Hand-over after the visit to the rehabilitation equipment maker

The customer builds therapy equipment in small lots and sells it to clinics through dealers. They want a powered standing and stepping trainer: a frame on wheels that lifts a seated patient to standing, then moves both legs through steps on the spot. Stroke and spinal patients arrive by wheelchair, usually with two helpers.

What they need:
- Patients up to 100 kg, adults of about 1,500 to 1,750 mm. At any moment the whole weight may rest on one foot.
- Sitting to standing within 30 seconds.
- Stepping from 20 to 60 steps a minute, set by the therapist.
- Forearm supports that take 500 N each. Everything that is fitted to the patient adjusts without tools.
- If the power fails in mid-step, the helpers must be able to bring the legs home and the patient down.
- No finger may be caught where the legs enter the drive. Patients often can't feel or pull away.
- It runs from a 220 V socket and draws no more than 500 W.
- It is wheeled between rooms: doors 1,000 mm clear, lift car 1,400 mm deep. Two people lift one end over a sill, so 120 kg at most.
- Indoor use, several sessions a day, wiped with disinfectant; drinks get spilt. IEC 60601-1 applies.

Volume is 250 a year, about one each working day. The dealer takes a large cut, so the works cost has to stay under 4,000 euros. Dealers do the repairs with ordinary hand tools, and they don't want to unsolder or rewire anything to reach a motor.

How it is made, and by whom, is open.

**Design reasoning**

**A hundred kilos on one foot**

The hard case is the whole patient, 1,000 N, on one footplate while that leg is bent. The lifting seat is the second case, and the lowered seat is the third, because it puts the patient far back over the base.

I place the side frames at 402 mm either side of the middle, the legs at 292 and the feet at 168. The patient fills the space between, so each leg can only hang from its outer side. Each side frame is a flat base rail with a hoop of 31.75 by 38.1 by 2 tube. The base stays open at the rear for the helpers, and a bow joins it in front.

With the seat down and set to its highest hole, the patient sits 494 behind the column's middle. The rear castors stand at 549, and even swivelled forward their wheels touch at 517, so the weight stays inside the base. Each rear wheel then carries about 700 N. At 341 mm from the wheel, where the leg's inner bar ends, that is 239 N m on about 1,150 mm³, or 210 MPa. The rear legs are therefore S355; S235 would leave almost nothing.

**One crank a leg**

The obvious drive is a motor at each hip and each knee. With the knee well bent, the foot's load lies about 285 mm behind the knee: 285 N m, from a gearbox hanging on a moving thigh. Four such drives, with their brakes and driver boards, would take a large share of the 4,000 euros.

Instead, one crank of 32 mm throw drives each leg. A coupler from its pin rocks the thigh, 112 below the hip. A flat rod from the same pin bends the knee. The pin's fore-and-aft motion swings the hip, and its rise and fall works the knee. The crank also bounds both swings, so no software fault can overextend a joint.

The rod holds the knee on a lever of about 70 mm, so it is pushed with 285 / 0.070 = 4.1 kN. At 6.35 thick, 30 wide and 360 long it buckles at about 10 kN. A 4.76 plate would buckle at 4.3.

The motor gives 350 W at 4,500 rpm, or 0.74 N m. Through 7.5:1, 20:1 and 72% efficiency that is 80 N m at 30 rpm, and so 60 steps a minute from two legs. I estimate 48 N m under half the patient and 92 to 108 under all of him, against a 110 peak; this is to be tested.

The legs run half a turn apart, so only one lifts at a time. The 24 V supply can give 21 A, but past 18 A, or 432 W, the controller slows the step, which leaves room for the supply's own losses.

The thigh turns on two tapered roller bearings of 30 mm bore, set by a nut. The foot alone puts 1,000 × 0.149 = 149 N m on the axle's shoulder. With the link forces I estimate 420, which is 160 MPa at 30 diameter. The axle is S355, and a welded channel ties it to the gearbox's plate.

The shank telescopes by 80 in steps of 20, on a ball lock pin. From hip to sole that gives 779 to 859.

**Up in 21 seconds, and down without power**

Two lifts at the columns would have to run in step. One actuator between the knees does not. It hangs under a bracket on the guard rails and pushes a 92.5 lever through 85°.

At the bottom, with the seat at its highest hole, 981 N at 343 mm asks 337 N m, and 6,000 N on the 71 mm that is left of the lever gives 428. As the seat passes level with its pivot the load peaks at 360 N m, where the lever gives about 530. The 125 stroke at 6 mm/s takes 21 s.

The actuator locks itself, and a red lever lowers it without power. The worm gearboxes can be driven backwards, so each motor has a spring-applied brake. A lever under the motor frees it while a helper pushes the leg home.

**Fingers**

Where thigh and knee rod pass through the housing's floor, I allow only gaps under 8 mm or over 25. The thigh has 4 or less at its sides and 26 or more ahead and behind. Welded floors can't hold a narrow slot round the rod, so they leave 2.1 a side, and an acetal guard with a 7.85 slot is centred on the rod before it is screwed tight.

**Making 250 a year**

At one a day and this price I buy no dies and no moulds for the housings. The frame is stock tube, sawn or bent, with holes drilled in jigs. Housings and console are laser-cut sheet, folded or rolled and welded. Links and plates are laser-cut, and pins and hubs are turned. Only the seat and forearm foams are moulded.

This shapes the pieces. Bolts that cross a post or a guard rail get welded crush tubes. Bores that must line up, such as the knee hub's, are finished after welding. Cut edges in reach are tumbled, chamfered or brushed before the white paint.

I buy the gearmotors, actuator, castors, bearings, dry-running bushes, medical supply, touch screen, handset, buckles and air bags. The controller and three driver boards are our own, and sit on the console's floor.

**Leads, assembly and service**

The mains inlet is in the right front post, 230 above the floor, and its lead climbs inside that post to the supply in the column. The drive plate is welded shut to the hoop's top, so a spilt drink can't run in there. Motor, sensor, seat, power and handset plugs differ in size or poles, so none fits another kind's socket. The seat's cable is tied down the left post and under the lower guard rail. Each hip pad has a hose to a hand bulb.

The side frames are welded and coated, then joined by bow and guard rails. Rear legs, gearmotors, handlebars, console and supply follow. Each leg is built on the bench, hung on its axle and joined to the crank. Then come seat, housings, forearm supports, belts and column covers.

To reach a motor, a dealer lifts out the forearm support, takes off the column cover and rod guard, and undoes the housing's eight screws. The housing slides off over the leads, plugs still on, through a slot and a slit grommet.

**Against the brief**

- 100 kg, all on one foot: to be tested. The crank is the tightest place, at an estimated 108 N m of 110; its shaft sees an estimated 8.0 kN of 8.5 allowed. The longer shank below adds about an eighth to each, which makes 121 N m and 9 kN, so both gearmotors must be stronger, shafts included, and the driver boards, which trip at 25 A, must let 18 × 121 / 80 = 27 A through. The present gearboxes have only 3 mm to the crank and the hip bridge, so whether larger ones fit is still to be checked.
- 1,500 to 1,750 mm tall: missed. With the hip at 0.53 of the height, the legs suit 1,470 to 1,620. A patient of 1,750 needs 69 mm more, and the toe already comes down to about 52 above the floor. A higher hip would make room, but the drive and its housing would have to rise with it. So all above the base rails has to rise by 140, and the shank to telescope by 140 instead of 80, from 790 to 930; stability has to be worked out again. The rise, the longer shank, the stronger gearmotors and the driver boards to suit them aren't in the model that follows, and they hold up its release.
- Standing within 30 s: met, 21.
- 20 to 60 steps a minute: the upper end is missed when one leg lifts the whole patient, because the controller then slows the step; under half his weight, to be tested. With all of it and the longer shank, 60 steps at 121 N m would take 27 A, or 653 W; which rate does the buyer need there?
- Forearms, 500 N each: the 6 mm height pin sees 18 MPa in shear; the whole support is to be tested.
- Fitting without tools: met, with lock pins, knobs, straps and buckles.
- Down without power: provided at both motors and the seat; to be tested with a patient's weight. Freed under that weight, a leg would run down, so a relay on each leg's driver board shorts the motor's windings when the power is off, to slow it. That also resists the helper's push, so the way home is to be tried with the relay in place.
- Fingers: to be tested with a probe.
- 220 V, 500 W: not shown yet. At its full 21 A the supply would give 504 W, with its own losses on top, so the controller holds it to 18 A. At 88% efficiency that is 18 × 24 / 0.88 = 491 W, but 18.3 A would already make 500, so how closely the controller holds its limit has to be worked out; the draw is to be measured at the socket.
- Doors: met. It is 871 wide with the castors trailing, apart from the handset's hanging lead, and 994 with both brake pedals swung outward, which leaves only 3 mm a side.
- Lift car: met, 1,258 over the pedals against 1,400.
- 120 kg: the budget is 95, but my sum of the pieces is nearer 109, before the rise and the stronger gearmotors. So the limit isn't shown to hold: the sum has to be redone with both, and the machine weighed.
- Repairs: met for reaching a motor, with hand tools and no lead undone. To change the right gearbox, the power supply has to come off first, as it hides two of the six screws.
- Several sessions a day: life is still open. Fatigue has to be worked out for the welds and the axle's shoulder, where the load returns with every stride, and so has the heat in the gearmotors, which are rated for intermittent running.
- Disinfectant, spills and IEC 60601-1: to be tested. The standard's safety factors for parts that bear the patient have to be calculated first, beginning with the rear legs.
- 4,000 euros: not costed, which must be done before release. One crank a leg, a single seat actuator, stock tube and folded housings serve it.

Two weak spots remain. The lowered seat is about 360 high, below a wheelchair's, so the helpers must lift the patient across. And 52 mm under the toe doesn't clear a helper's whole foot, so helpers stay outside the base while it steps. The rise cures the first: the seat then stops at about 500, near a wheelchair's. The shank leans back where the toe is lowest, so 71 more of it takes 66 off the gap. The toe then stops at 52 + 140 − 66 = 126, where a foot needs 120. How far a loaded leg gives has to be worked out, and if it is more than those 6 mm, the rise must grow; helpers still stay outside until the gap is measured under a patient's weight.

design.py (build123d, millimetres) builds the pieces and their assembly, and ends with product, the parts list, where each made piece names the folder of its shop programs. Its other words: bodies: what moves as one, the first standing still; joins: how the copies of a body hold; joints: a tree, each at 0 in the pose drawn; after: joints that move first; holds_by: the pair that keeps a setting, or hand, or load; stops: copies that meet at the end of a range; loops: pins that close a linkage; rolls: how it runs on the floor; cables: drawn only; order: each copy with the way it comes from, and how far; show: about six seconds of the product at work; comes_out: pulls right out; along: threaded on before the wire is fixed; slings: cloth or cord fast to two bodies; seat: steadied by a rider; carries: the load of its use; yearly: how many are made in a year; spec: the ratings, loads, sizes and flows of such a product; drives: what moves each axis; tools: tool points with their payload. Part 1 of 5:

FILE: design.py
"""Powered standing and stepping trainer: +X forward, +Y to the patient's left, seat raised, legs in the fitting position."""

from collections import namedtuple
from math import acos, atan2, cos, degrees, dist, hypot, radians, sin, tan

from build123d import *


RIGHT, LEFT = -1, 1
SIDES = (RIGHT, LEFT)

# ---- Stock
WALL, FRAME_WALL, TUBE_R = 2.8, 2, 4  # walls of the loaded and of the other tubes, and their outer corners
COVER_T, SKIN_T, CLIP_T, BOX_T, STRIP_T = 0.91, 1.21, 1.9, 2.66, 3.04  # 20, 18, 14, 12 and 11 gauge
LIGHT_T, PLATE_T, HEAVY_T, COUPLER_T = 4.76, 6.35, 7.94, 9.53
EDGE_BREAK = 0.3  # before coating, on cut edges that a hand meets, where the piece is too long to tumble
WEBBING_T, SHELL_T, LINER_T, VINYL_T, PLY_T = 1.5, 2, 8, 1, 12
PADDING_T = SHELL_T + LINER_T
CLEAR = {3: 3.4, 4: 4.5, 5: 5.5, 6: 6.6, 8: 9, 10: 10.5}  # clearance holes by screw size
SUNK_HEAD = {6: 13.4, 10: 22.4}  # ISO 10642
WASHER_T, GUARD_WASHER_T, RIVET_WASHER_T = 2, 1.2, 1  # ISO 7093, M8, M5 and M4
RIVET_NUT_D, RIVET_NUT_L, RIVET_NUT_HEAD = 7, 9.5, 0.6  # M5 with a small countersunk head, as set
POST_CRUSH, RAIL_CRUSH, CRUSH_PLAY = (12.7, 2), (9.525, 1.5), 0.3  # outside and wall of the tubes that carry a bolt's force across a hollow section

# ---- Base
SIDE_Y = 402  # middle plane of each side frame
RAIL_W, RAIL_H, RAIL_Z = 44.45, 22.225, 100
RAIL_REAR, RAIL_FRONT = -194, 508
RAIL_TOP = RAIL_Z + RAIL_H / 2
EXTENSION_W, EXTENSION_H = 38.1, 15.875
EXTENSION_REAR, EXTENSION_FRONT = -605, -90
EXTENSION_TOP = RAIL_TOP - WALL
EXTENSION_SCREWS = [(-180, y) for y in (-10, 10)]
BOW_X, BOW_R = 592, 67  # centre line of the front run, and of its bends
CLIP_REAR, CLIP_FRONT, CLIP_PLAY = 459, 524, 0.3
BOW_BOLTS_X = (472, 497)
WHEEL_D, WHEEL_W, WHEEL_PLAY = 75, 26, 0.4  # its bush is that much shorter than the bare fork is wide
FORK_X, FORK_L, FORK_W, FORK_NOSE, FORK_R = 464, 72, 37, 25, 26
CASTOR_X, CASTOR_TRAIL = -549, 32
CORE_W, CORE_H, CORE_L, CASTOR_BLOCK_L = 31.75, 9.525, 150, 76  # flat bars that fill the extension's two ends

# ---- Columns
COLUMN_L, COLUMN_TOP, COLUMN_R = 320, 1040, 64
POST_D, POST_W = 31.75, 38.1  # the hoop's tube, along X and Y
POST_FACE = COLUMN_L / 2
POST_X = POST_FACE - POST_D / 2
ARCH_X, ARCH_Z = POST_FACE - COLUMN_R, COLUMN_TOP - COLUMN_R  # centre of the front top corner
ARCH_R = COLUMN_R - POST_D / 2
COLUMN_IN, COLUMN_OUT = SIDE_Y - POST_W / 2, SIDE_Y + POST_W / 2
ARCH_SCREW_ANGLE = 60
COVER_SCREW_INSET = 20
COVER_SCREWS = [(way * x, z) for way in (-1, 1) for x, z in (
    *((POST_FACE - COVER_SCREW_INSET, z) for z in (128, 404, 698)),
    (ARCH_X + (COLUMN_R - COVER_SCREW_INSET) * cos(radians(ARCH_SCREW_ANGLE)), ARCH_Z + (COLUMN_R - COVER_SCREW_INSET) * sin(radians(ARCH_SCREW_ANGLE))))]
BRACE_X, BRACE_Z, BRACE_SLOPE, BRACE_R = 325, 372, 20, 50  # it meets the post at BRACE_Z
HANDLE_D, HANDLE_WALL, HANDLE_R = 22.225, 2, 45
HANDLE_X, HANDLE_LOW, HANDLE_HIGH = -260, 839, 981
TRIM = 10  # left on a bent tube for its fitted end

# ---- Guard rails
GUARD, GUARD_X = 31.75, 376
GUARD_R = 58  # the tightest bend that this tube bears
GUARD_ZS = (490, 598)
GUARD_BOLTS_Z = (452, 544, 636)
TIE_HOLES_Z, TIE_HOLE = (674, 728), 7  # for cable ties, in the front wall
TIE_X, TIED_CABLE_X = 140, 145  # the upper tie goes round the post's inner corner, and back in through a hole there
JOINER_BOLTS = [(y, z) for y in (-30, 30) for z in (-7.5, 7.5)]
JOINER_HOLE = 7  # rails and seat bracket are drilled from one jig, once each is welded

# ---- Console, in the frame of its sloping underside
CONSOLE_Z, CONSOLE_TILT = 888, 16
CONSOLE_D, CONSOLE_H, CONSOLE_R, CONSOLE_REAR_R = 296, 50, 100, 30
CHEEK_FRONT, CHEEK_LOW, CHEEK_R = 234, 772, 36
CONSOLE_BOLTS_Z = (819, 862)
POST_HOLES_Z = GUARD_BOLTS_Z + CONSOLE_BOLTS_Z
SPACER_D, SPACER_WALL = 15.875, 3.4
FLOOR_PLAY, LUG_L, LUG_INSET = 0.4, 24, 12
SCREEN_X, SCREEN_CUT, SCREEN_BEZEL = 160, (112, 188), (140, 214)
SCREEN_SCREWS = [(SCREEN_X + x, y) for x in (-63, 63) for y in (-100, 100)]
STOP_AT, START_AT, BUTTON_D = (178, -345), (82, -345), 22
MOTOR_SOCKETS = [(154, side * 275) for side in SIDES]
SIGNAL_SOCKETS = [(222, side * 275) for side in SIDES]
SEAT_SOCKET, POWER_SOCKET, HANDSET_SOCKET = (90, 275), (170, -150), (170, 150)
MOTOR_SOCKET_D, SIGNAL_SOCKET_D, POWER_SOCKET_D, HANDSET_SOCKET_D = 20, 16, 21, 12  # WS20, GX16, SP21 and M12
SOCKET_FLAT, SOCKET_PLAY = 1.4, 0.3  # a flat on each socket's thread and in its hole keeps it from turning
BOARD_T, STANDOFF_H, BOARD_INSET = 1.6, 8, 5
CONTROLLER_AT, CONTROLLER_SIZE = (75, -190), (80, 100)
DRIVERS_AT, DRIVER_SIZE = [(252, -170), (252, 170), (252, 0)], (70, 100)  # right leg, left leg, seat
RELAY_AT, FUSES_AT, CHOPPER_AT, MODULE_PITCH, MODULE_EAR = (60, -70), (60, 30), (50, 140), 64, 5
RELAY_SIZE, FUSES_SIZE, CHOPPER_SIZE = (32, 20), (56, 18), (60, 20)  # width and height
DRIVER_PLUGS = {"supply": (-24, 0), "motor": (26, 0), "control": (-9, -43), "brake": (12, -43)}
CONTROLLER_PLUGS = {
    "right leg": (33, -26), "seat": (33, 0), "left leg": (33, 26), "supply": (-33, 32), "relay": (-33, 16), "buttons": (-33, -24),
    "right sensor": (12, -44), "left sensor": (-18, 44), "screen": (0, 44), "handset": (18, 44), "seat switch": (20, 13)}
BAR_D, BAR_WALL, BAR_R = 25.4, 2, 51
BAR_Z, BAR_SLOPE, BAR_REACH, BAR_END_Y = 980, 18, 268, 170
BAR_SLEEVE_D, BAR_SLEEVE_FROM = 35, 20  # degrees into the bend
BAR_SCREW_Z, BAR_SCREW_ANGLE = 955, 28  # the upper screw is on the arch
BAR_ROOT_X = POST_FACE + LIGHT_T
BAR_BOSS_SINK = 0.4  # under the arch's curved face

# ---- Drive housing
HOUSING_REAR, HOUSING_IN, HOUSING_LOW, HOUSING_TOP = -268, 245, 822, 1000
HOUSING_OUT = COLUMN_IN - PLATE_T  # inner face of the drive plate
HOUSING_BEND_R = 2.6
PLATE_REAR, TAIL_Y = -215, 353  # behind the plate the housing steps in, which leaves 36 for the fingers inside the handle
UPSTAND_X, UPSTAND_TOP = 135, 1019  # the plate is seal-welded to the hoop's top, so that nothing spilt runs into the column
HOUSING_FLANGES_X = (-238, 108)  # where the rear and the front return flange end
REAR_SCREWS, FRONT_SCREWS = [(-253, 835), (-253, 987)], [(118, 925), (118, 972)]
TOP_SCREWS = [(x, y) for x in (-150, -58) for y in (338, 364)]
CABLE_HOLE_Y, CABLE_HOLE_Z, GROMMET_D = 350, 856, 28
CABLE_SLOT, TONGUE_TOP = 10, 880  # the housing slides on over the leads, with their plugs on
PLATE_CABLE_HOLE = (92, 960)
SUPPLY_SIZE, SUPPLY_AT = (232, 81, 31), (-8, 868)
SUPPLY_HOLES = [(x, z) for x in (-104, 104) for z in (-30, 30)]
SUPPLY_SCREWS = [(SUPPLY_AT[0] + x, SUPPLY_AT[1] + z) for x, z in SUPPLY_HOLES]
EARTH_AT = (118, 840)
INLET_Z, INLET_CUT, INLET_PITCH, INLET_DEPTH = 230, (28, 48), 60, 30  # IEC 60320 C14 with switch and fuses, in the front face of the right post, under the brace
INLET_BRACKET_L, INLET_WINDOW, INLET_WINDOW_R = 96, (29, 52), 4  # the plate that makes good the window in the post
LEAD_HOLE_Z, LEAD_HOLE_D = 895, 18  # the mains lead runs up inside that post, and leaves it beside the power supply
BRIDGE_IN, BRIDGE_LOW, BRIDGE_TOP = 322, 878, HOUSING_TOP - CLIP_T  # the channel that ties the hip axle to the gearbox
BRIDGE_REAR, BRIDGE_FRONT, BRIDGE_TIPS = PLATE_REAR + 2, -72, (8, 95)  # its web, and the ends of its lower and upper flange
BRIDGE_LIP, BRIDGE_LIP_END, BRIDGE_LIP_R = 20, 20, 30  # over the gearbox the web runs on as a lip
FLANGE_NECK, FLANGE_NECK_R, FEATHER = 10, 12, 4  # each flange leaves its bend through a radius, and runs out as low as its weld
RIB_L, RIB_CREST, RIB_H = 220, 90, 35  # in the column, behind the gearbox

# ---- Housing floor: within a finger's reach, every gap that a link closes is under 8, or stays over 25
FINGER_ROOM, THIGH_SWING = 26, 30  # left beyond the furthest place of thigh and knee rod; the thigh's furthest angle forward
WELL_R, WELL_PLAY = 131, 2  # from the hip axis to the floor, and between the well and what swings in it
WELL_REAR, WELL_OUT, WELL_TOP = -256, 315, 885  # the blind well that the thigh swings in: its rear edge, and its outer wall
CRESCENT_REAR, RELIEF = -152, 2  # where the well's inner wall starts, and the notch at each end of a bend
FLOOR_SPLIT, FLOOR_GAP = 64, 2.5  # the outer floor is on the drive plate, the rest comes off with the housing
ROD_ROOM, ROD_PLAY, SLOT_END = 2.1, 0.75, 90  # beside the knee rod: to steel, and to the acetal guard that is set on it; the slot's end
ROD_GUARD_T, ROD_GUARD_FRONT, ROD_GUARD_HALF, ROD_GUARD_SLOT = 3, 116, 22, (9, 6.5)  # the slots for its screws take up the weldments' scatter
SHUTTER_STRAIGHT, SHUTTER_END = 14, 59  # from the thigh: up to the first angle the rolls leave its shutter straight, and at the second it ends
PIN_GUARD_X, PIN_GUARD_TOP = -29, -40  # on the thigh, the plate behind the coupler's eye

# ---- Leg linkage
LEG_Y = 292  # middle plane of each leg
HIP, THIGH_L = (-190, 955), 390
CRANK, CRANK_THROW, CRANK_HOME = (0, 930), 32, 152
ROCKER_L, COUPLER_L = 112, 184
KNEE_NOSE, ROD_L = (82, 20), 360
SENSOR_R, SENSOR_GAP, SENSOR_L = 56, 1, 70
CRANK_T, CRANK_HUB_R, CRANK_ARM_W, CRANK_TIP = 15.88, 24, 24, 62
CLAMP_L, CLAMP_W, CLAMP_BOLT_X, CLAMP_SLIT = 33, 36, -22.5, 2  # the crank's slit tail
SHAFT_D, SHAFT_SHOULDER_D = 28, 35
KEY_W, KEY_H, KEY_L, KEY_IN, KEY_OUT = 8, 7, 14, 10, 17.3  # DIN 6885 key, and the floors of its two ways
SPIGOT_D, SPIGOT_L, SPIGOT_PRESS, COLLAR_D, COLLAR_T = 16, 9, 0.03, 30, 2.5  # the crank pin is pressed in, and an M10 screw draws its collar home
GEARBOX_W, GEARBOX_R, WORM_OFFSET, WORM_INSET, GEARBOX_PCD, PILOT_D = 76, 46, 50, 40, 72, 50
CAN_D, CAN_TOP, CAN_LOW = 78, 864, 755
STAGE_D, STAGE_L = 70, 18  # the planetary stage between motor and worm
BRAKE_D, BRAKE_L = 62, 16  # under the motor, where a helper reaches its lever
BEARING_D, BEARING_OD, BEARING_W, BEARING_RING_D, CUP_W = 30, 47, 12, 36, 9  # 32906 tapered rollers, back to back
HIP_HUB_D, HIP_HUB_L, HIP_SEAT_D = 57, 50, BEARING_OD - 0.02  # N7 seats
AXLE_D, AXLE_SPIGOT_D, AXLE_FILLET = 38.1, 25, 2
HIP_SPACER_T = 3  # a ring at each end of the hub; its chamfer clears the axle's fillet
THIGH_D, THIGH_W, THIGH_WALL = 44.45, 38.1, 3.4
SHANK_D, SHANK_W, SHANK_TOP = 31.75, 44.45, -24
LOWER_D, LOWER_W, LOWER_TOP, SOLE_Z = 25.4, 38.1, -240, -472  # heights from the knee
LOWER_WALL = 3.4
KNEE_HUB_D, KNEE_HUB_L, KNEE_SLEEVE_L = 46, 42, 44.3  # hub and bush flanges are 0.3 shorter than the sleeve, which slips between the masked knee plates
KNEE_BOLTS_Z = (-38, -62)
KNEE_PLATE_R, NOSE_R, KNEE_PLATE_LOW = 25, 17, -74
THIGH_HOLE, SHANK_HOLE = 24, 14  # for the pin and the bosses that are welded in
LINK_W, EYE_R = 30, 17
Bush = namedtuple("Bush", "bore d length flange_d flange_t")  # ISO 3547 flanged bushes, lined with PTFE, which run dry
PIVOT_BUSH, LINK_BUSH = Bush(16, 18, 12, 24, 1), Bush(20, 23, 11.5, 30, 1.5)
PRESS, RUN, LINK_PLAY = 0.05, 0.04, 0.25  # interference of a bush, play of a journal in it, and play at each of its ends
LINK_SLEEVE_L = LINK_BUSH.length + 2 * LINK_PLAY
END_WASHER_D, END_WASHER_T = 32, 4
NOSE_FACE = LEG_Y - SHANK_W / 2  # where the knee rod's sleeve stands on the inner knee plate
BOSS_FACE = LEG_Y - KNEE_HUB_L / 2
ROD_Y = NOSE_FACE + LINK_PLAY + LINK_BUSH.flange_t + PLATE_T / 2
COLLAR_FACE = ROD_Y + PLATE_T / 2 + LINK_BUSH.flange_t + LINK_PLAY
CRANK_FACE = COLLAR_FACE + COLLAR_T
LINK_PIN_END = COLLAR_FACE - 2 * LINK_SLEEVE_L + LINK_PLAY  # of the crank pin and the thigh pin
COUPLER_Y = LINK_PIN_END + LINK_PLAY + LINK_BUSH.length - LINK_BUSH.flange_t - COUPLER_T / 2
PIN_D, PIN_HOLE, PIVOT_HOLE = 8, 8.4, 10.2
SHANK_PIN_Z, SHANK_STEP, SHANK_STEPS = -366, 20, 4
SHANK_TRAVEL, WELD_ROOM = SHANK_STEP * SHANK_STEPS, 6  # at the shortest setting the shank ends clear of the foot bracket's weld
SHANK_LOW = SOLE_Z + SHANK_TRAVEL + WELD_ROOM
KEEP_Z, KEEP_D, KEEP_SLOT_W = -290, 5, 6.35  # a screw in a slot of the lower shank stops it just past its first and last hole
CUFF_PIN_Z, CUFF_STEPS, CUFF_SLIDER, CUFF_SLIDER_L = -106, 2, (38.1, 50.8), 60
CUFF_TRAVEL = (-10, 40)  # toward the middle
CUFF_FRONT, CUFF_Y, CUFF_Z, CUFF_H = 98, 170, -118, 140
CUFF_FLAT, CUFF_WING_ANGLE, CUFF_WING_R, CUFF_WING_L = 40, 35, 40, 22  # round the outside of its shell, from the front
CUFF_SHOULDER_R, CUFF_SIDE, CUFF_BACK_R, CUFF_LAP = 33, 38, 55, 39
CUFF_PLATE_Z, CUFF_PLATE_H, CUFF_BRACKET_H = -96, 80, 44
CUFF_RIVET_Z, CUFF_STRAP_W, CUFF_TAIL_ANGLE = -70, 38, 60  # the strap's two tails lie that far round the cuff
FOOT_Y, FOOT_W, HEEL_X, TOE_X = 168, 116, -78, 200  # the toe stays more than 50 above the floor
FOOT_BRACKET = (-24, 66, 122)  # rear, front, inner end
FOOT_BRACKET_T, FOOT_WINDOW_X, FOOT_WINDOW = COUPLER_T, 22, (36, 76, 15)  # the window lies under the footplate, between its screws
FOOT_SCREWS = [(x, y) for x in (-8, 52) for y in (-36, 36)]
FOOT_WALL = [(-25, 0), (-25, 78), (5, 78), (50, 28), (66, 28), (84, 44), (150, 44), (162, 0)]  # side walls, from the sole
STRAP_W, SLOT_W = 50, 5
HEEL_SLOT, INSTEP_SLOT = (-17, 44), (117, 36)  # the slot's edge that the strap pulls on
HEEL_BACK, INSTEP_TOP, INSTEP_LEAN, INSTEP_R = 12, 54, 30, 35  # from that edge to each strap as it is set; the instep strap's flanks
STRAP_LAP, CLOSURE_T = 75, 4  # a sewn lap; hook tape and loop tape, pressed together
RING_WIRE, RING_PITCH, RING_RISE = 4, 20, 13  # the instep strap's ring: between its two bars, and from the slot's edge to the lower one
RING_CLIP_T, RING_CLIP_W, RING_SCREWS = 3, 44, (-14, 14)  # its clip lies inside the inner wall, and is screwed on through the slot

# ---- Seat lift, from its pivot
SEAT_PIVOT, SEAT_TRAVEL = (-150, GUARD_ZS[0]), 85
BEAM_W, BEAM_H = 25.4, 31.75
SEAT_HUB_D, SEAT_HUB_L, SEAT_SLEEVE_L = 38, 26, 28.4  # hub and bush flanges are 0.4 shorter than the sleeve, which slips between the masked levers
BRACKET_X = GUARD_X - GUARD / 2 - HEAVY_T
STRUT_AIM_X = -110  # where the strut's centre line crosses the beam's
ARM, ARM_START, ARM_BACK, ARM_TOP, ARM_R = 28.575, -23, -240, 370, 85
STAY_X, STAY_TOP, STAY_BEND_Z, STAY_R, STAY_ANGLE = -184, 130, 78, 55, 55
LEVER_L = 92.5  # the actuator's 125 of stroke, from limit switch to limit switch, give the seat's travel
ACTUATOR_EYE, EYE_HOLE = (272, 440), 10.4
ACTUATOR_MOTOR_X, ACTUATOR_TUBE_END, ACTUATOR_ROD_L, ACTUATOR_ROD_D = 62, 330, 240, 25
SLIDER, SLIDER_LOW, SLIDER_TOP, SEAT_KNOB_Z = 34.925, 260, 370, 305
SEAT_PAD, SEAT_Z, SEAT_PLATE_W = (306, 200, 62), 291, 120  # the pad passes between the footplates
SEAT_SCREWS = [(x, y) for x in (-100, 100) for y in (-42, 42)]
SEAT_BACK = ARM_BACK + SLIDER / 2 + STRIP_T
KNOB_BOSS_D, KNOB_BOSS_L, POST_STUD = 16, 12, 16
PLUNGER_D, PLUNGER_STROKE, PLUNGER_HOLE = 6, 6, 6.4  # the sprung pin under the seat's knob
SEAT_STEP, SEAT_STEPS, SEAT_OVERRUN = 20, 2, 1  # of the holes that the pin enters, and from the first to the stop

# ---- Forearm supports, hip pads and belt
PAD_R, PAD_EDGE, PAD_DRAFT, PAD_WRAP = 26, 14, 1.5, 16
STEM_XS, STEM_Y, STEM_D = (-234, 82), 280, 25.4
STEM_LOWS = (950, 852)  # the rear post ends above the thigh's swing; the front one stays in both its guides at every height
SOCKET_TUBE_D, SOCKET_TUBE_TOP, STEM_KNOB_Z = 31.75, 1104, 1078
SOCKET_LOWS, SOCKET_STAY_Z, SOCKET_STAY_Y, POST_BOSS_FROM = (968, 950), 971, 304, 14.1
POST_GUIDE = Bush(STEM_D + 0.3, SOCKET_TUBE_D - 2 * FRAME_WALL, 17.5, SOCKET_TUBE_D, 1.5)  # in the front socket; the rear one is loose, so the posts can't bind
STEM_STEP, STEM_STEPS, STEM_OVERRUN, PLUG_H = 25, 4, 1, 3  # of the holes that the front knob's sprung pin enters, and from the first to the stop
TRAY_Z, TRAY_REAR, TRAY_FRONT, TRAY_IN, TRAY_OUT = 1130, -268, 108, 226, 362
DOUBLER_R = 23
ARM_PAD, ARM_PAD_RISE, ARM_PAD_AT = (392, 144, 43), 11, (-80, 294)
ARM_PAD_SCREWS = [(x, y) for x in (-146, 146) for y in (-45, 45)]
GRIP_X, GRIP_D, GRIP_CORE_D, GRIP_H = 152, 34, 25.4, 100
SLEEVE_BORE = 24.5  # of the rubber grips, which are stretched on
HOOK_X, HOOK_Y, HOOK_SPAN, HOOK_DROP = -67, 228, 250, 80  # the plate under each tray: its middle, its inner face, and its size over both legs
HOOK_OUTER, HOOK_SLOT, HOOK_INNER = 18, 7, 14  # across each leg: a bar, the closed slot, and the bar that the strap goes round
HOOK_RAIL, HOOK_EAR = 14, (35, 24)  # the depth of the plate between the legs, and its length and depth beyond them
BELT_Z, BELT_TAIL = 1088, 170  # the tails let each belt out by 280, enough for the rear one to reach behind the raised seat
SLIDE_Y, SLIDE_T, SLIDE_BAR, SLIDE_TAIL = 175, 2.5, 5, 35  # the three-bar slide that closes a strap's loop, and the end that is left beyond it
BUCKLE_BARS, LADDER_STEP = {CUFF_STRAP_W: 17, STRAP_W: 22}, 4.6  # by the webbing's width, from a buckle's middle to each bar; from a strap to its tail
BELT_PAD_H, BELT_PAD_FLAT, BELT_WING_H, BELT_WING_L, BELT_PAD_R, BELT_PAD_WRAP = 210, 190, 120, 88, 40, 60
KEEPER_Y, KEEPER_H, KEEPER_TUNNEL = 62, 140, (70, 15)  # the buckle's plug, 58 by 9, runs out through it
HIP_PAD, HIP_PAD_AT = (310, 190, 50), (-62, 935)
HIP_PAD_SCREWS = [(x, z) for x in (-100, 100) for z in (-45, 45)]
BULB_AT, BULB_NECK, HOSE_D = (60, 215, 660), 52, 6
TIES_Y, TIE_W, TIE_T, LIFT_CABLE_D = (130, 310), 4.8, 1.2, 6
HANDSET_AT = (150, 945)


def meet(a, ra, b, rb):
    """Where circles about a and b cross, to the right of the line from a to b."""
    gap = dist(a, b)
    turn = atan2(b[1] - a[1], b[0] - a[0]) - acos((ra * ra + gap * gap - rb * rb) / (2 * ra * gap))
    return a[0] + ra * cos(turn), a[1] + ra * sin(turn)


def bearing(a, b):
    """Direction from a to b, in degrees above +X."""
    return degrees(atan2(b[1] - a[1], b[0] - a[0]))


def polar(a, length, angle):
    return a[0] + length * cos(radians(angle)), a[1] + length * sin(radians(angle))


CRANK_PIN = polar(CRANK, CRANK_THROW, CRANK_HOME)
ROCKER_PIN = meet(HIP, ROCKER_L, CRANK_PIN, COUPLER_L)
THIGH_ANGLE = bearing(HIP, ROCKER_PIN) + 90
KNEE = polar(HIP, THIGH_L, THIGH_ANGLE - 90)
NOSE_PIN = meet(KNEE, hypot(*KNEE_NOSE), CRANK_PIN, ROD_L)
SHANK_ANGLE = bearing(KNEE, NOSE_PIN) - bearing((0, 0), KNEE_NOSE)
SENSOR_AT = polar(CRANK, SENSOR_R, CRANK_HOME)
CAN_AT = (CRANK[0] + WORM_OFFSET, HOUSING_OUT - WORM_INSET)
GEARBOX_SCREWS = [polar(CRANK, GEARBOX_PCD / 2, 60 * k) for k in range(6)]
RIB_Z = (GEARBOX_SCREWS[0][1] + GEARBOX_SCREWS[-1][1]) / 2  # midway between two rows of screws
LEVER_EYE = polar((0, 0), LEVER_L, -90 - SEAT_TRAVEL / 2)
ROD_EYE = (SEAT_PIVOT[0] + LEVER_EYE[0], SEAT_PIVOT[1] + LEVER_EYE[1])
ACTUATOR_L = dist(ACTUATOR_EYE, ROD_EYE)
STROKE = ACTUATOR_L - dist(ACTUATOR_EYE, (SEAT_PIVOT[0] - LEVER_EYE[0], ROD_EYE[1]))

# ======================================================================== Features that many pieces share

Bore = namedtuple("Bore", "at along d depth kind sink", defaults=["drill", 0])  # kind: drill, tap or ream; sink: the diameter of its countersink
Run = namedtuple("Run", "start heading moves plane", defaults=[Plane.XY])  # moves: a straight's length, or (angle to the left, radius)
FLOOR_UP = (Align.CENTER, Align.CENTER, Align.MIN)
TOP_DOWN = (Align.CENTER, Align.CENTER, Align.MAX)
DOWN, UP, FORE, AFT = (0, 0, -1), (0, 0, 1), (1, 0, 0), (-1, 0, 0)
CONSOLE_PLANE = Plane((0, 0, 0), (cos(radians(CONSOLE_TILT)), 0, sin(radians(CONSOLE_TILT))), (-sin(radians(CONSOLE_TILT)), 0, cos(radians(CONSOLE_TILT))))


def drill(bores):
    """Cuts these holes in the part being built; threads are plain at their major diameter."""
    for bore in bores:
        with Locations(Plane(bore.at, z_dir=bore.along)):
            with Locations((0, 0, -1)):
                Cylinder(bore.d / 2, bore.depth + 1, align=FLOOR_UP, mode=Mode.SUBTRACT)
            if bore.sink:
                Cone(bore.sink / 2, bore.d / 2, (bore.sink - bore.d) / 2, align=FLOOR_UP, mode=Mode.SUBTRACT)


def through(points, d, t, kind="drill", sink=0):
    """Holes through a plate that lies about Z = 0."""
    return [Bore((x, y, t / 2), DOWN, d, t, kind, sink) for x, y in points]


def box_section(w, h, plane=Plane.XY, wall=WALL):
    with BuildSketch(plane) as section:
        RectangleRounded(w, h, TUBE_R)
        RectangleRounded(w - 2 * wall, h - 2 * wall, TUBE_R - wall, mode=Mode.SUBTRACT)
    return section.sketch


def ring_section(d, wall, plane=Plane.XY):
    with BuildSketch(plane) as section:
        Circle(d / 2)
        Circle(d / 2 - wall, mode=Mode.SUBTRACT)
    return section.sketch


def course(run, aside=0.0):
    """The edges of a run in its own plane, shifted to its left."""
    at, heading, edges = polar(run.start, aside, run.heading + 90), run.heading, []
    for move in run.moves:
        if isinstance(move, tuple):
            angle, way = move[0], 1 if move[0] > 0 else -1
            radius = move[1] - way * aside
            centre = polar(at, radius, heading + way * 90)
            middle, end = (polar(centre, radius, heading - way * 90 + angle * part) for part in (0.5, 1))
            edges.append(Edge.make_three_point_arc(at, middle, end))
            heading += angle
        else:
            end = polar(at, move, heading)
            edges.append(Edge.make_line(at, end))
        at = end
    return edges


def path(run):
    return run.plane * Wire(course(run))


def mouth(run):
    """The plane across a run's start; its X points to the run's left."""
    line = path(run)
    return Plane(line @ 0, run.plane.z_dir.cross(line % 0), line % 0)


def strip(run, t):
    """The section of sheet or webbing that follows a run."""
    left, right = course(run, t / 2), course(run, -t / 2)
    ends = [Edge.make_line(left[0] @ 0, right[0] @ 0), Edge.make_line(left[-1] @ 1, right[-1] @ 1)]
    return run.plane * Face(Wire(left + right + ends))


def ending(start, heading, moves):
    """Where a run ends."""
    end = course(Run(start, heading, moves))[-1] @ 1
    return end.X, end.Y


def both_ways(x, right, left, plane=Plane.XY):
    """One run from two that leave (x, 0) to either side; each starts with a straight, and its turns are given as those of the left one."""
    end, turned_by = ending((x, 0), 90, right), sum(move[0] for move in right if isinstance(move, tuple))
    return Run((end[0], -end[1]), 90 - turned_by, [*right[:0:-1], right[0] + left[0], *left[1:]], plane)


def jog(shift, angle, radius):
    """The moves that step a run that far aside, toward the side that the angle turns to."""
    return [(angle, radius), (shift - 2 * radius * (1 - cos(radians(angle)))) / abs(sin(radians(angle))), (-angle, radius)]


def beside(moves, aside):
    """The same moves, that far to their left."""
    return [(move[0], move[1] - aside * (1 if move[0] > 0 else -1)) if isinstance(move, tuple) else move for move in moves]


def backward(moves):
    """The same moves, from their far end."""
    return [(-move[0], move[1]) if isinstance(move, tuple) else move for move in moves[::-1]]


def blob(circles):
    """The taut outline round circles (x, y, r) that are listed counter-clockwise."""
    pairs = list(zip(circles, circles[1:] + circles[:1]))
    normals = [bearing(a, b) - degrees(acos((a[2] - b[2]) / dist(a[:2], b[:2]))) for a, b in pairs]
    edges = []
    for (a, b), normal, following in zip(pairs, normals, normals[1:] + normals[:1]):
        edges.append(Edge.make_line(polar(a, a[2], normal), polar(b, b[2], normal)))
        edges.append(Edge.make_three_point_arc(*(polar(b, b[2], normal + (following - normal) % 360 * part) for part in (0, 0.5, 1))))
    return Face(Wire(edges))


def rounded(points, radius):
    """A polygon with rounded corners; a third number is that corner's own radius."""
    with BuildSketch() as outline:
        with BuildLine():
            Polyline([p[:2] for p in points], close=True)
        make_face()
        for point in points:
            if r := point[2] if len(point) > 2 else radius:
                fillet(outline.vertices().sort_by_distance((*point[:2], 0))[0], r)
    return outline.sketch


def half_section(profile):
    """The section of a turned piece, from its (radius, z) corners."""
    with BuildSketch(Plane.XZ) as section:
        with BuildLine():
            Polyline(profile, close=True)
        make_face()
    return section.sketch


def span(low, high, axis, mode=Mode.ADD):
    """A block between two corners, with the edges along axis[0] rounded to axis[1]."""
    block = Solid.make_box(*(b - a for a, b in zip(low, high)), Plane(low))
    add(block.fillet(axis[1], block.edges().filter_by(axis[0])) if axis else block, mode=mode)


def corners(size, inset):
    return [(i * (size[0] / 2 - inset), j * (size[1] / 2 - inset)) for i in (-1, 1) for j in (-1, 1)]


# ======================================================================== Base and columns (X and Z as in the product)

BASE_RAIL_BORES = [
    *(Bore((x, y, RAIL_TOP), DOWN, CLEAR[6], WALL + 2) for x, y in EXTENSION_SCREWS),
    *(Bore((x, -RAIL_W / 2, RAIL_Z), (0, 1, 0), CLEAR[6], RAIL_W) for x in BOW_BOLTS_X)]


def make_base_rail():
    with BuildPart() as rail:
        extrude(box_section(RAIL_W, RAIL_H, Plane.YZ.shift_origin((0, 0, RAIL_Z)).offset(RAIL_REAR)), RAIL_FRONT - RAIL_REAR)
        chamfer(rail.faces().sort_by(Axis.X)[0].outer_wire().edges(), EDGE_BREAK)
        drill(BASE_RAIL_BORES)
    return rail.part


EXTENSION_BORES = [
    *(Bore((x, y, 0), DOWN, CLEAR[6], WALL + 2) for x, y in EXTENSION_SCREWS),
    Bore((CASTOR_X, 0, -EXTENSION_H), UP, 12.5, WALL + 1)]


def make_rear_extension():
    with BuildPart() as tube:
        extrude(box_section(EXTENSION_W, EXTENSION_H, Plane.YZ.shift_origin((0, 0, -EXTENSION_H / 2)).offset(EXTENSION_REAR)), EXTENSION_FRONT - EXTENSION_REAR)
        chamfer(tube.faces().sort_by(Axis.X)[0].outer_wire().edges(), EDGE_BREAK)
        drill(EXTENSION_BORES)
    return tube.part


CASTOR_BLOCK_BORES = through([(CASTOR_X - EXTENSION_REAR, 0)], 12, CORE_H, "tap")  # M12 castor stem
CORE_REAR = EXTENSION_FRONT - CORE_L
CORE_BORES = through([(x - CORE_REAR, y) for x, y in EXTENSION_SCREWS], 6, CORE_H, "tap")


def filler_bar(length, bores):
    with BuildPart() as bar:
        with BuildSketch(Plane.YZ):
            RectangleRounded(CORE_W, CORE_H, TUBE_R - WALL)
        extrude(amount=length)
        drill(bores)
    return bar.part


def make_castor_block():
    return filler_bar(CASTOR_BLOCK_L, CASTOR_BLOCK_BORES)


def make_extension_core():
    """Backs the tube where it leaves the base rail, and takes the two screws."""
    return filler_bar(CORE_L, CORE_BORES)


def u_run(root_x, front_x, radius):
    """A U from the right side frame forward, across, and back to the left one."""
    leg = front_x - radius - root_x
    return Run((root_x, -SIDE_Y), 0, [leg, (90, radius), 2 * (SIDE_Y - radius), (90, radius), leg])


BOW_RUN = u_run(RAIL_FRONT, BOW_X, BOW_R)


def make_front_bow():
    with BuildPart() as bow:
        sweep(box_section(RAIL_W, RAIL_H, mouth(BOW_RUN), FRAME_WALL), path(BOW_RUN))
    return bow.part


def channel_run(inside, depth, t, r):
    """An upside-down U in the YZ plane whose inner crown lies at Z = 0."""
    leg, bend = depth - r, (-90, r + t / 2)
    return Run((-(inside + t) / 2, -depth), 90, [leg, bend, inside - 2 * r, bend, leg], Plane.YZ)


CLIP_W = RAIL_W + 2 * CLIP_PLAY
BOW_CLIP_BORES = [Bore((x, -CLIP_W / 2 - CLIP_T, -RAIL_H / 2), (0, 1, 0), CLEAR[6], CLIP_W + 2 * CLIP_T) for x in BOW_BOLTS_X]


def make_bow_clip():
    with BuildPart() as clip:
        extrude(Pos(CLIP_REAR, 0, 0) * strip(channel_run(CLIP_W, RAIL_H, CLIP_T, CLIP_T), CLIP_T), CLIP_FRONT - CLIP_REAR, FORE)
        drill(BOW_CLIP_BORES)
    return clip.part


FORK_INSIDE = FORK_W - 2 * STRIP_T


def make_fork_plate():
    """The origin is the wheel's axle."""
    top = RAIL_Z - (RAIL_H + WHEEL_D) / 2
    with BuildPart() as plate:
        with BuildSketch():
            add(rounded([(-FORK_L / 2, top, 0), (-FORK_L / 2, -FORK_NOSE), (FORK_L / 2, -FORK_NOSE), (FORK_L / 2, top, 0)], FORK_R))
            Circle(8.4 / 2, mode=Mode.SUBTRACT)
        extrude(amount=STRIP_T / 2, both=True)
    return plate.part


HOOP_RUN = Run((-POST_X, RAIL_TOP), 90, [ARCH_Z - RAIL_TOP, (-90, ARCH_R), 2 * ARCH_X, (-90, ARCH_R), ARCH_Z - RAIL_TOP], Plane.XZ)
BAR_TOP_SCREW = polar((ARCH_X, ARCH_Z), COLUMN_R, BAR_SCREW_ANGLE)
BAR_SCREW_WAY = (-cos(radians(BAR_SCREW_ANGLE)), 0, -sin(radians(BAR_SCREW_ANGLE)))
BAR_WAY = (cos(radians(BAR_SLOPE)), 0, sin(radians(BAR_SLOPE)))
POST_HOLE = round(POST_CRUSH[0] + CRUSH_PLAY, 1)
BAR_BOSS_BORES = [
    Bore((POST_FACE, 0, BAR_SCREW_Z), AFT, POST_HOLE, POST_D + 2),
    Bore((BAR_TOP_SCREW[0], 0, BAR_TOP_SCREW[1]), BAR_SCREW_WAY, POST_HOLE, POST_D + 2)]


def hoop_bores(side):
    """The right hoop also lets the mains lead out."""
    return [
        *(Bore((x, side * POST_W / 2, z), (0, -side, 0), RIVET_NUT_D, FRAME_WALL + 3, sink=RIVET_NUT_D + 2 * RIVET_NUT_HEAD) for x, z in COVER_SCREWS),
        *(Bore((POST_FACE, 0, z), AFT, TIE_HOLE, FRAME_WALL + 2) for z in TIE_HOLES_Z), Bore((TIE_X, -side * POST_W / 2, TIE_HOLES_Z[1]), (0, side, 0), TIE_HOLE, FRAME_WALL + 2),
        *(Bore((POST_FACE, 0, z), AFT, POST_HOLE, POST_D + 1) for z in POST_HOLES_Z), *BAR_BOSS_BORES,
        *[Bore((POST_FACE - POST_D, 0, LEAD_HOLE_Z), FORE, LEAD_HOLE_D, FRAME_WALL + 2)] * (side == RIGHT)]


INLET_PLANE = Plane((POST_FACE, 0, INLET_Z), (0, 1, 0), FORE)


def column_hoop(side):
    with BuildPart() as hoop:
        sweep(box_section(POST_D, POST_W, mouth(HOOP_RUN), FRAME_WALL), path(HOOP_RUN))
        drill(hoop_bores(side))
        if side == RIGHT:
            with BuildSketch(INLET_PLANE):
                RectangleRounded(*INLET_WINDOW, INLET_WINDOW_R)
            extrude(amount=-2 * FRAME_WALL, mode=Mode.SUBTRACT)
    return hoop.part


def make_right_column_hoop():
    return column_hoop(RIGHT)


def make_left_column_hoop():
    return column_hoop(LEFT)


def make_post_crush_tube():
    """Welded in at both ends and dressed flush."""
    with BuildPart() as tube:
        extrude(ring_section(*POST_CRUSH), POST_D)
    return tube.part


def make_column_cover():
    with BuildPart() as cover:
        with BuildSketch():
            add(rounded([(-POST_FACE, RAIL_TOP + 1), (POST_FACE, RAIL_TOP + 1), (POST_FACE, COLUMN_TOP, COLUMN_R), (-POST_FACE, COLUMN_TOP, COLUMN_R)], 2))
            with Locations(COVER_SCREWS):
                Circle(CLEAR[5] / 2, mode=Mode.SUBTRACT)
        extrude(amount=COVER_T / 2, both=True)
    return cover.part


BRACE_CUTBACK = BRACE_R * tan(radians(45 - BRACE_SLOPE / 2))
BRACE_RUN = Run((BRACE_X, RAIL_TOP), 90, [
    BRACE_Z - (BRACE_X - POST_FACE) * tan(radians(BRACE_SLOPE)) - BRACE_CUTBACK - RAIL_TOP, (90 - BRACE_SLOPE, BRACE_R),
    (BRACE_X - POST_FACE) / cos(radians(BRACE_SLOPE)) - BRACE_CUTBACK + TRIM], Plane.XZ)


def make_brace():
    with BuildPart() as brace:
        sweep(box_section(POST_D, POST_W, mouth(BRACE_RUN), FRAME_WALL), path(BRACE_RUN))
        split(bisect_by=Plane.YZ.offset(POST_FACE))
    return brace.part


HANDLE_LEG = -POST_FACE - HANDLE_X - HANDLE_R
HANDLE_RUN = Run((-POST_FACE, HANDLE_LOW), 180, [HANDLE_LEG, (-90, HANDLE_R), HANDLE_HIGH - HANDLE_LOW - 2 * HANDLE_R, (-90, HANDLE_R), HANDLE_LEG], Plane.XZ)


def make_side_handle():
    with BuildPart() as handle:
        sweep(ring_section(HANDLE_D, HANDLE_WALL, mouth(HANDLE_RUN)), path(HANDLE_RUN))
    return handle.part


GUARD_RUN = u_run(POST_FACE + PLATE_T, GUARD_X, GUARD_R)
GUARD_BORES = [Bore((GUARD_X + GUARD / 2, y, z), AFT, round(RAIL_CRUSH[0] + CRUSH_PLAY, 1), GUARD) for y, z in JOINER_BOLTS]


def make_guard_rail():
    with BuildPart() as rail:
        sweep(box_section(GUARD, GUARD, mouth(GUARD_RUN), FRAME_WALL), path(GUARD_RUN))
        drill(GUARD_BORES)
    return rail.part


RAIL_CRUSH_BORES = [Bore((0, 0, GUARD), DOWN, JOINER_HOLE, GUARD)]


def make_rail_crush_tube():
    """Welded in at both ends, dressed flush, and then drilled."""
    with BuildPart() as tube:
        extrude(ring_section(*RAIL_CRUSH), GUARD)
        drill(RAIL_CRUSH_BORES)
    return tube.part


def make_guard_plate():
    with BuildPart() as plate:
        with BuildSketch():
            with Locations((0, GUARD_BOLTS_Z[1])):
                RectangleRounded(POST_W, GUARD_BOLTS_Z[2] - GUARD_BOLTS_Z[0] + 28, 4)
            with Locations([(0, z) for z in GUARD_BOLTS_Z + GUARD_ZS]):  # bolt holes, and a vent for each rail
                Circle(CLEAR[8] / 2, mode=Mode.SUBTRACT)
        extrude(amount=PLATE_T)
    return plate.part


def make_rail_joiner():
    with BuildPart() as joiner:
        extrude(box_section(GUARD, GUARD, wall=FRAME_WALL), GUARD_ZS[1] - GUARD_ZS[0] - GUARD)
    return joiner.part


BAR_COPE_AT, BAR_COPE_R = (ARCH_X - BAR_ROOT_X, ARCH_Z - BAR_Z), COLUMN_R + LIGHT_T


def bar_run(side):
    plane = Plane((0, 0, 0), BAR_WAY, (-BAR_WAY[2], 0, BAR_WAY[0]))
    return Run((-TRIM, 0), 0, [TRIM + BAR_REACH - BAR_R, (-90 * side, BAR_R), SIDE_Y - BAR_R - BAR_END_Y], plane)


def make_right_handlebar():
    with BuildPart() as bar:
        sweep(ring_section(BAR_D, BAR_WALL, mouth(bar_run(RIGHT))), path(bar_run(RIGHT)))
        with BuildSketch(Plane.XZ):  # coped to its flange
            with Locations(BAR_COPE_AT):
                Circle(BAR_COPE_R)
                Rectangle(2 * BAR_COPE_R, BAR_COPE_R, align=(Align.CENTER, Align.MAX))
        extrude(amount=BAR_D, both=True, mode=Mode.SUBTRACT)
    return bar.part


def make_left_handlebar():
    return mirror(make_right_handlebar(), Plane.XZ)


BAR_FLANGE_BORES = [
    Bore((BAR_ROOT_X, 0, BAR_SCREW_Z), AFT, CLEAR[6], LIGHT_T + 1),
    Bore(tuple(Vector(BAR_TOP_SCREW[0], 0, BAR_TOP_SCREW[1]) - Vector(BAR_SCREW_WAY) * LIGHT_T), BAR_SCREW_WAY, CLEAR[6], LIGHT_T + 1)]


def make_handlebar_flange():
    """Rolled to lie on the post and its arch."""
    low = BAR_SCREW_Z - 10
    run = Run((POST_FACE + LIGHT_T / 2, low), 90, [ARCH_Z - low, (BAR_SCREW_ANGLE, COLUMN_R + LIGHT_T / 2), 10], Plane.XZ)
    with BuildPart() as flange:
        extrude(strip(run, LIGHT_T), POST_W / 2, both=True)
        ends = flange.edges().filter_by(GeomType.LINE).filter_by(lambda e: abs(e.length - LIGHT_T) < 0.01 and not ARCH_Z - 1 < e.center().Z < BAR_TOP_SCREW[1] + 3)
        fillet(ends, 6)
        drill(BAR_FLANGE_BORES)
    return flange.part


# ======================================================================== Console (origin at the rear edge of its underside)

CHEEK_L = CHEEK_FRONT - POST_FACE
CHEEK_DROP = CHEEK_LOW - CONSOLE_Z
CROOK_Z = CHEEK_L * tan(radians(CONSOLE_TILT))
CONSOLE_REAR_Z = CONSOLE_H / cos(radians(CONSOLE_TILT))
RIM_IN = COLUMN_OUT - SKIN_T
RIM_START = 110
CONSOLE_LIP_Z = 0.5  # where the top's rear wall ends, over the underside
REAR_LUG_X = SKIN_T / cos(radians(CONSOLE_TILT)) + (SKIN_T + LIGHT_T) * tan(radians(CONSOLE_TILT)) + LUG_INSET
FLOOR_SCREWS = [  # place, and the way to the wall that the lug is welded to
    *(((CONSOLE_D - SKIN_T - LUG_INSET, y), 0) for y in (-290, -85, 85, 290)),
    *(((130, side * (RIM_IN - LUG_INSET)), 90 * side) for side in SIDES),
    *(((REAR_LUG_X, y), 180) for y in (-300, 0, 300))]


def console_plan(inset, rear):
    front, half = CONSOLE_D - inset, COLUMN_OUT - inset
    return rounded([(rear, -half), (front, -half, CONSOLE_R - inset), (front, half, CONSOLE_R - inset), (rear, half)], 0)

def rolled_rim():
    """One strip round the front and both sides, whose ends are the outer faces of the cheeks."""
    radius, leg = CONSOLE_R - SKIN_T / 2, CONSOLE_D - CONSOLE_R - RIM_START
    run = Run((RIM_START, SKIN_T / 2 - COLUMN_OUT), 0, [leg, (90, radius), 2 * (COLUMN_OUT - CONSOLE_R), (90, radius), leg], CONSOLE_PLANE)
    low = polar((0, 0), RIM_START, CONSOLE_TILT)
    cheek = rounded([(0, CHEEK_DROP), (CHEEK_L, CHEEK_DROP, CHEEK_R), (CHEEK_L, CROOK_Z, 2), low, polar(low, CONSOLE_H, CONSOLE_TILT + 90), (0, CONSOLE_REAR_Z, CONSOLE_REAR_R)], 0)
    with BuildPart() as rim:
        extrude(strip(run, SKIN_T), CONSOLE_H, CONSOLE_PLANE.z_dir)
        for side in SIDES:
            extrude(Plane.XZ.offset(-side * (COLUMN_OUT - SKIN_T / 2)) * cheek, SKIN_T / 2, both=True)
    return rim.part


def make_console_rim():
    """Its edges are broken all round, by hand, as the shell's seams are dressed."""
    rolled = rolled_rim()
    with BuildPart() as rim:
        add(rolled)
        walls = rim.faces().filter_by(lambda face: face.area > CONSOLE_H * CONSOLE_R)
        chamfer([e for e in walls.edges() if sum(e in face.edges() for face in walls) == 1], EDGE_BREAK)
    return rim.part


def make_console_top():
    cutback = CONSOLE_REAR_R * tan(radians(45 - CONSOLE_TILT / 2))
    run = Run((SKIN_T / 2, CONSOLE_LIP_Z), 90, [CONSOLE_REAR_Z - cutback - CONSOLE_LIP_Z, (CONSOLE_TILT - 90, CONSOLE_REAR_R - SKIN_T / 2), CONSOLE_D], Plane.XZ)
    with BuildPart() as top:
        extrude(strip(run, SKIN_T), RIM_IN, both=True)
        extrude(CONSOLE_PLANE * console_plan(SKIN_T, -10), CONSOLE_H + 5, both=True, mode=Mode.INTERSECT)
        with BuildSketch(CONSOLE_PLANE.offset(CONSOLE_H)):
            with Locations((SCREEN_X, 0)):
                RectangleRounded(*SCREEN_CUT, 3)
            with Locations(SCREEN_SCREWS):
                Circle(CLEAR[3] / 2)
            with Locations(STOP_AT, START_AT):
                Circle(BUTTON_D / 2 + 0.15)  # IEC 60947-5-1 panel hole
        extrude(amount=-2 * SKIN_T, mode=Mode.SUBTRACT)
    return top.part


BOARD_SCREWS = [(at[0] + x, at[1] + y) for at, size in [(CONTROLLER_AT, CONTROLLER_SIZE), *((at, DRIVER_SIZE) for at in DRIVERS_AT)] for x, y in corners(size, BOARD_INSET)]
MODULE_SCREWS = [(x + way * MODULE_PITCH / 2, y) for x, y in (RELAY_AT, FUSES_AT, CHOPPER_AT) for way in (-1, 1)]


SOCKET_HOLES = [(MOTOR_SOCKETS, MOTOR_SOCKET_D), ([*SIGNAL_SOCKETS, SEAT_SOCKET], SIGNAL_SOCKET_D), ([POWER_SOCKET], POWER_SOCKET_D), ([HANDSET_SOCKET], HANDSET_SOCKET_D)]


def flatted(d):
    """A round with a flat on +X."""
    with BuildSketch() as section:
        Circle(d / 2)
        with Locations((d / 2 - SOCKET_FLAT, 0)):
            Rectangle(d, d, align=(Align.MIN, Align.CENTER), mode=Mode.SUBTRACT)
    return section.sketch


def make_console_floor():
    holes = [Pos(at) * flatted(d + SOCKET_PLAY) for places, d in SOCKET_HOLES for at in places]
    with BuildPart() as floor:
        with BuildSketch():
            add(console_plan(SKIN_T + FLOOR_PLAY, SKIN_T + 1))
            with Locations([(0, side * COLUMN_OUT) for side in SIDES]):  # room for the cheeks
                RectangleRounded(2 * (CHEEK_L + 5), 2 * (POST_W + 1), 2, mode=Mode.SUBTRACT)
            add(holes, mode=Mode.SUBTRACT)
            for places, d in (([at for at, _ in FLOOR_SCREWS] + MODULE_SCREWS, CLEAR[4]), (BOARD_SCREWS, 4.2)):
                with Locations(places):
                    Circle(d / 2, mode=Mode.SUBTRACT)
        extrude(amount=SKIN_T)
    return floor.part


FLOOR_LUG_BORES = through([(0, 0)], 4, LIGHT_T, "tap")


def make_floor_lug():
    with BuildPart() as lug:
        extrude(rounded([(-9, -LUG_L / 2, 4), (LUG_INSET, -LUG_L / 2), (LUG_INSET, LUG_L / 2), (-9, LUG_L / 2, 4)], 0), LIGHT_T / 2, both=True)
        drill(FLOOR_LUG_BORES)
    return lug.part


def make_cheek_plate():
    with BuildPart() as plate:
        extrude(rounded([(0, CHEEK_DROP), (CHEEK_L, CHEEK_DROP, CHEEK_R), (CHEEK_L, CROOK_Z + 12), (SKIN_T, CROOK_Z + 12), (SKIN_T, 0), (0, 0)], 0), SKIN_T / 2, both=True)
    return plate.part


def make_cheek_band():
    run = Run((0, CHEEK_DROP + BOX_T / 2), 0, [CHEEK_L - CHEEK_R, (90, CHEEK_R - BOX_T / 2), CROOK_Z + 12 - CHEEK_DROP - CHEEK_R], Plane.XZ)
    with BuildPart() as band:
        extrude(strip(run, BOX_T), POST_W / 2 - SKIN_T, both=True)
        drill([Bore((CHEEK_L, 0, z - CONSOLE_Z), AFT, CLEAR[8], BOX_T + 1) for z in CONSOLE_BOLTS_Z])
    return band.part


def make_cheek_spacer():
    with BuildPart() as spacer:
        extrude(ring_section(SPACER_D, SPACER_WALL), CHEEK_L - BOX_T)
    return spacer.part


def circuit_board(size):
    with BuildPart() as board:
        with BuildSketch():
            Rectangle(*size)
            with Locations(corners(size, BOARD_INSET)):
                Circle(3.2 / 2, mode=Mode.SUBTRACT)
        extrude(amount=BOARD_T)
    return board.part


def make_controller_board():
    return circuit_board(CONTROLLER_SIZE)


def make_driver_board():
    return circuit_board(DRIVER_SIZE)


# ======================================================================== Drive housing

PLATE_FRONT = POST_FACE - 6  # leaves room for the weld on the front post


def drive_plate_bores(side):
    """The countersinks face the column; only the right plate carries the power supply and the earth screw."""
    sinks = [Bore((x, z, -side * PLATE_T / 2), (0, 0, side), CLEAR[6], PLATE_T, sink=SUNK_HEAD[6] + 0.2) for x, z in GEARBOX_SCREWS]
    return sinks + (through([EARTH_AT], 5, PLATE_T, "tap") + through(SUPPLY_SCREWS, CLEAR[4], PLATE_T)) * (side == RIGHT)


def drive_plate(side):
    with BuildPart() as plate:
        with BuildSketch():
            upstand = [(UPSTAND_X, HOUSING_TOP), (UPSTAND_X - 10, UPSTAND_TOP), (10 - UPSTAND_X, UPSTAND_TOP), (-UPSTAND_X, HOUSING_TOP)]
            add(rounded([(PLATE_REAR, HOUSING_LOW, 1), (PLATE_FRONT, HOUSING_LOW), (PLATE_FRONT, HOUSING_TOP), *upstand, (PLATE_REAR, HOUSING_TOP, 1)], 5))
            for places, d in (
                    ([HIP], AXLE_SPIGOT_D + 0.2), ([CRANK], PILOT_D + 0.3), ([SENSOR_AT], 12.2), ([PLATE_CABLE_HOLE], GROMMET_D), (FRONT_SCREWS, CLEAR[6])):
                with Locations(places):
                    Circle(d / 2, mode=Mode.SUBTRACT)
        extrude(amount=PLATE_T / 2, both=True)
        drill(drive_plate_bores(side))
    return plate.part


def make_right_drive_plate():
    return drive_plate(RIGHT)


def make_left_drive_plate():
    return drive_plate(LEFT)


def make_drive_rib():
    """Welded on edge to the drive plate, it shares the gearbox's tilting moment with the hip bridge"""
    half = [(RIB_L / 2, 0), (RIB_L / 2, FEATHER), (RIB_CREST / 2, RIB_H, 20)]
    with BuildPart() as rib:
        extrude(rounded([*half, *((-x, *rest) for x, *rest in half[::-1])], 0), LIGHT_T / 2, both=True)
    return rib.part


def make_housing_tail():
    """Welded to the drive plate's rear edge; its middle lies at Z = 0."""
    middle, bend = (HOUSING_LOW + HOUSING_TOP) / 2, (-90, 1.5 * CLIP_T)
    run = Run((PLATE_REAR - CLIP_T / 2, COLUMN_IN), -90, [COLUMN_IN - TAIL_Y - 2 * CLIP_T, bend, PLATE_REAR - 2 * CLIP_T - HOUSING_REAR - HOUSING_BEND_R - CLIP_T])
    with BuildPart() as tail:
        extrude(strip(run, CLIP_T), HOUSING_TOP - middle, both=True)
        drill([Bore((x, TAIL_Y, z - middle), (0, 1, 0), CLEAR[6], CLIP_T + 1) for x, z in REAR_SCREWS])
    return tail.part


CLINCH = {5: (6.4, 8.7, 2), 6: (8.7, 11, 4)}  # self-clinching nuts: the hole, and the body's diameter and height


def hip_bridge(side):
    """Its web holds the hip axle next to the bearings; its flanges run on above and below the gearbox."""
    corner, bend = 2 * STRIP_T, (-90, 1.5 * STRIP_T)
    flange, edge, lip = HOUSING_OUT - BRIDGE_IN - corner, BRIDGE_IN + corner, BRIDGE_TOP - BRIDGE_LIP
    run = Run((HOUSING_OUT, BRIDGE_LOW + STRIP_T / 2), 180, [flange, bend, BRIDGE_TOP - BRIDGE_LOW - 2 * corner, bend, flange], Plane.YZ.offset(BRIDGE_REAR))
    with BuildPart() as bridge:
        extrude(strip(run, STRIP_T), BRIDGE_LIP_END - BRIDGE_REAR, FORE)
        opening = rounded([(BRIDGE_FRONT, BRIDGE_LOW), (BRIDGE_LIP_END, BRIDGE_LOW), (BRIDGE_LIP_END, lip), (BRIDGE_FRONT, lip, BRIDGE_LIP_R)], 0)
        extrude(Plane.XZ * opening, HOUSING_OUT, (0, 1, 0), mode=Mode.SUBTRACT)
        for z, root, tip in zip((BRIDGE_LOW, BRIDGE_TOP - STRIP_T), (BRIDGE_FRONT, BRIDGE_LIP_END), BRIDGE_TIPS):
            outline = rounded([
                (BRIDGE_REAR, edge), (root, edge), (root, edge + FLANGE_NECK, FLANGE_NECK_R), (tip, HOUSING_OUT - FEATHER), (tip, HOUSING_OUT), (BRIDGE_REAR, HOUSING_OUT)], 0)
            extrude(Pos(0, 0, z) * outline, STRIP_T, UP)
        drill([Bore((HIP[0], BRIDGE_IN, HIP[1]), (0, 1, 0), AXLE_D + 0.25, STRIP_T + 1)])
        drill([Bore((x, y, BRIDGE_TOP), DOWN, CLINCH[5][0], STRIP_T + 1) for x, y in TOP_SCREWS])
        if side == RIGHT:  # the driver's way to a screw of the power supply
            x, z = SUPPLY_SCREWS[1]
            drill([Bore((x, BRIDGE_IN, z), (0, 1, 0), 10, STRIP_T + 1)])
    return bridge.part


def make_left_hip_bridge():
    return hip_bridge(LEFT)


def make_right_hip_bridge():
    return mirror(hip_bridge(RIGHT), Plane.XZ)


HOUSING_CEILING, HOUSING_WALL = HOUSING_TOP - CLIP_T, HOUSING_IN + CLIP_T
CAN_ROOM, PILOT_L = CAN_D / 2 + 2, 4
FLOOR_LOW = HIP[1] - WELL_R - SKIN_T
ROD_SLOT = (ROD_Y - PLATE_T / 2 - ROD_ROOM, ROD_Y + PLATE_T / 2 + ROD_ROOM)
ROD_GUARD_SCREWS = [(-45, ROD_Y + 14), (-45, ROD_Y - 14), (104, ROD_Y)]  # the first is in the outer floor


def well_end_x(z):
    """The well's front end leans as the thigh does at its furthest, a finger's room ahead of it."""
    return HIP[0] + (THIGH_D / 2 + FINGER_ROOM) / cos(radians(THIGH_SWING)) + (HIP[1] - z) * tan(radians(THIGH_SWING))


WELL_FOOT = (well_end_x(FLOOR_LOW + CLIP_T), FLOOR_LOW + CLIP_T)
WELL_END_L = (HIP[1] - WELL_FOOT[1]) / cos(radians(THIGH_SWING)) + (THIGH_D / 2 + FINGER_ROOM) * tan(radians(THIGH_SWING)) - ((WELL_R + WELL_PLAY) ** 2 - (THIGH_D / 2 + FINGER_ROOM) ** 2) ** 0.5
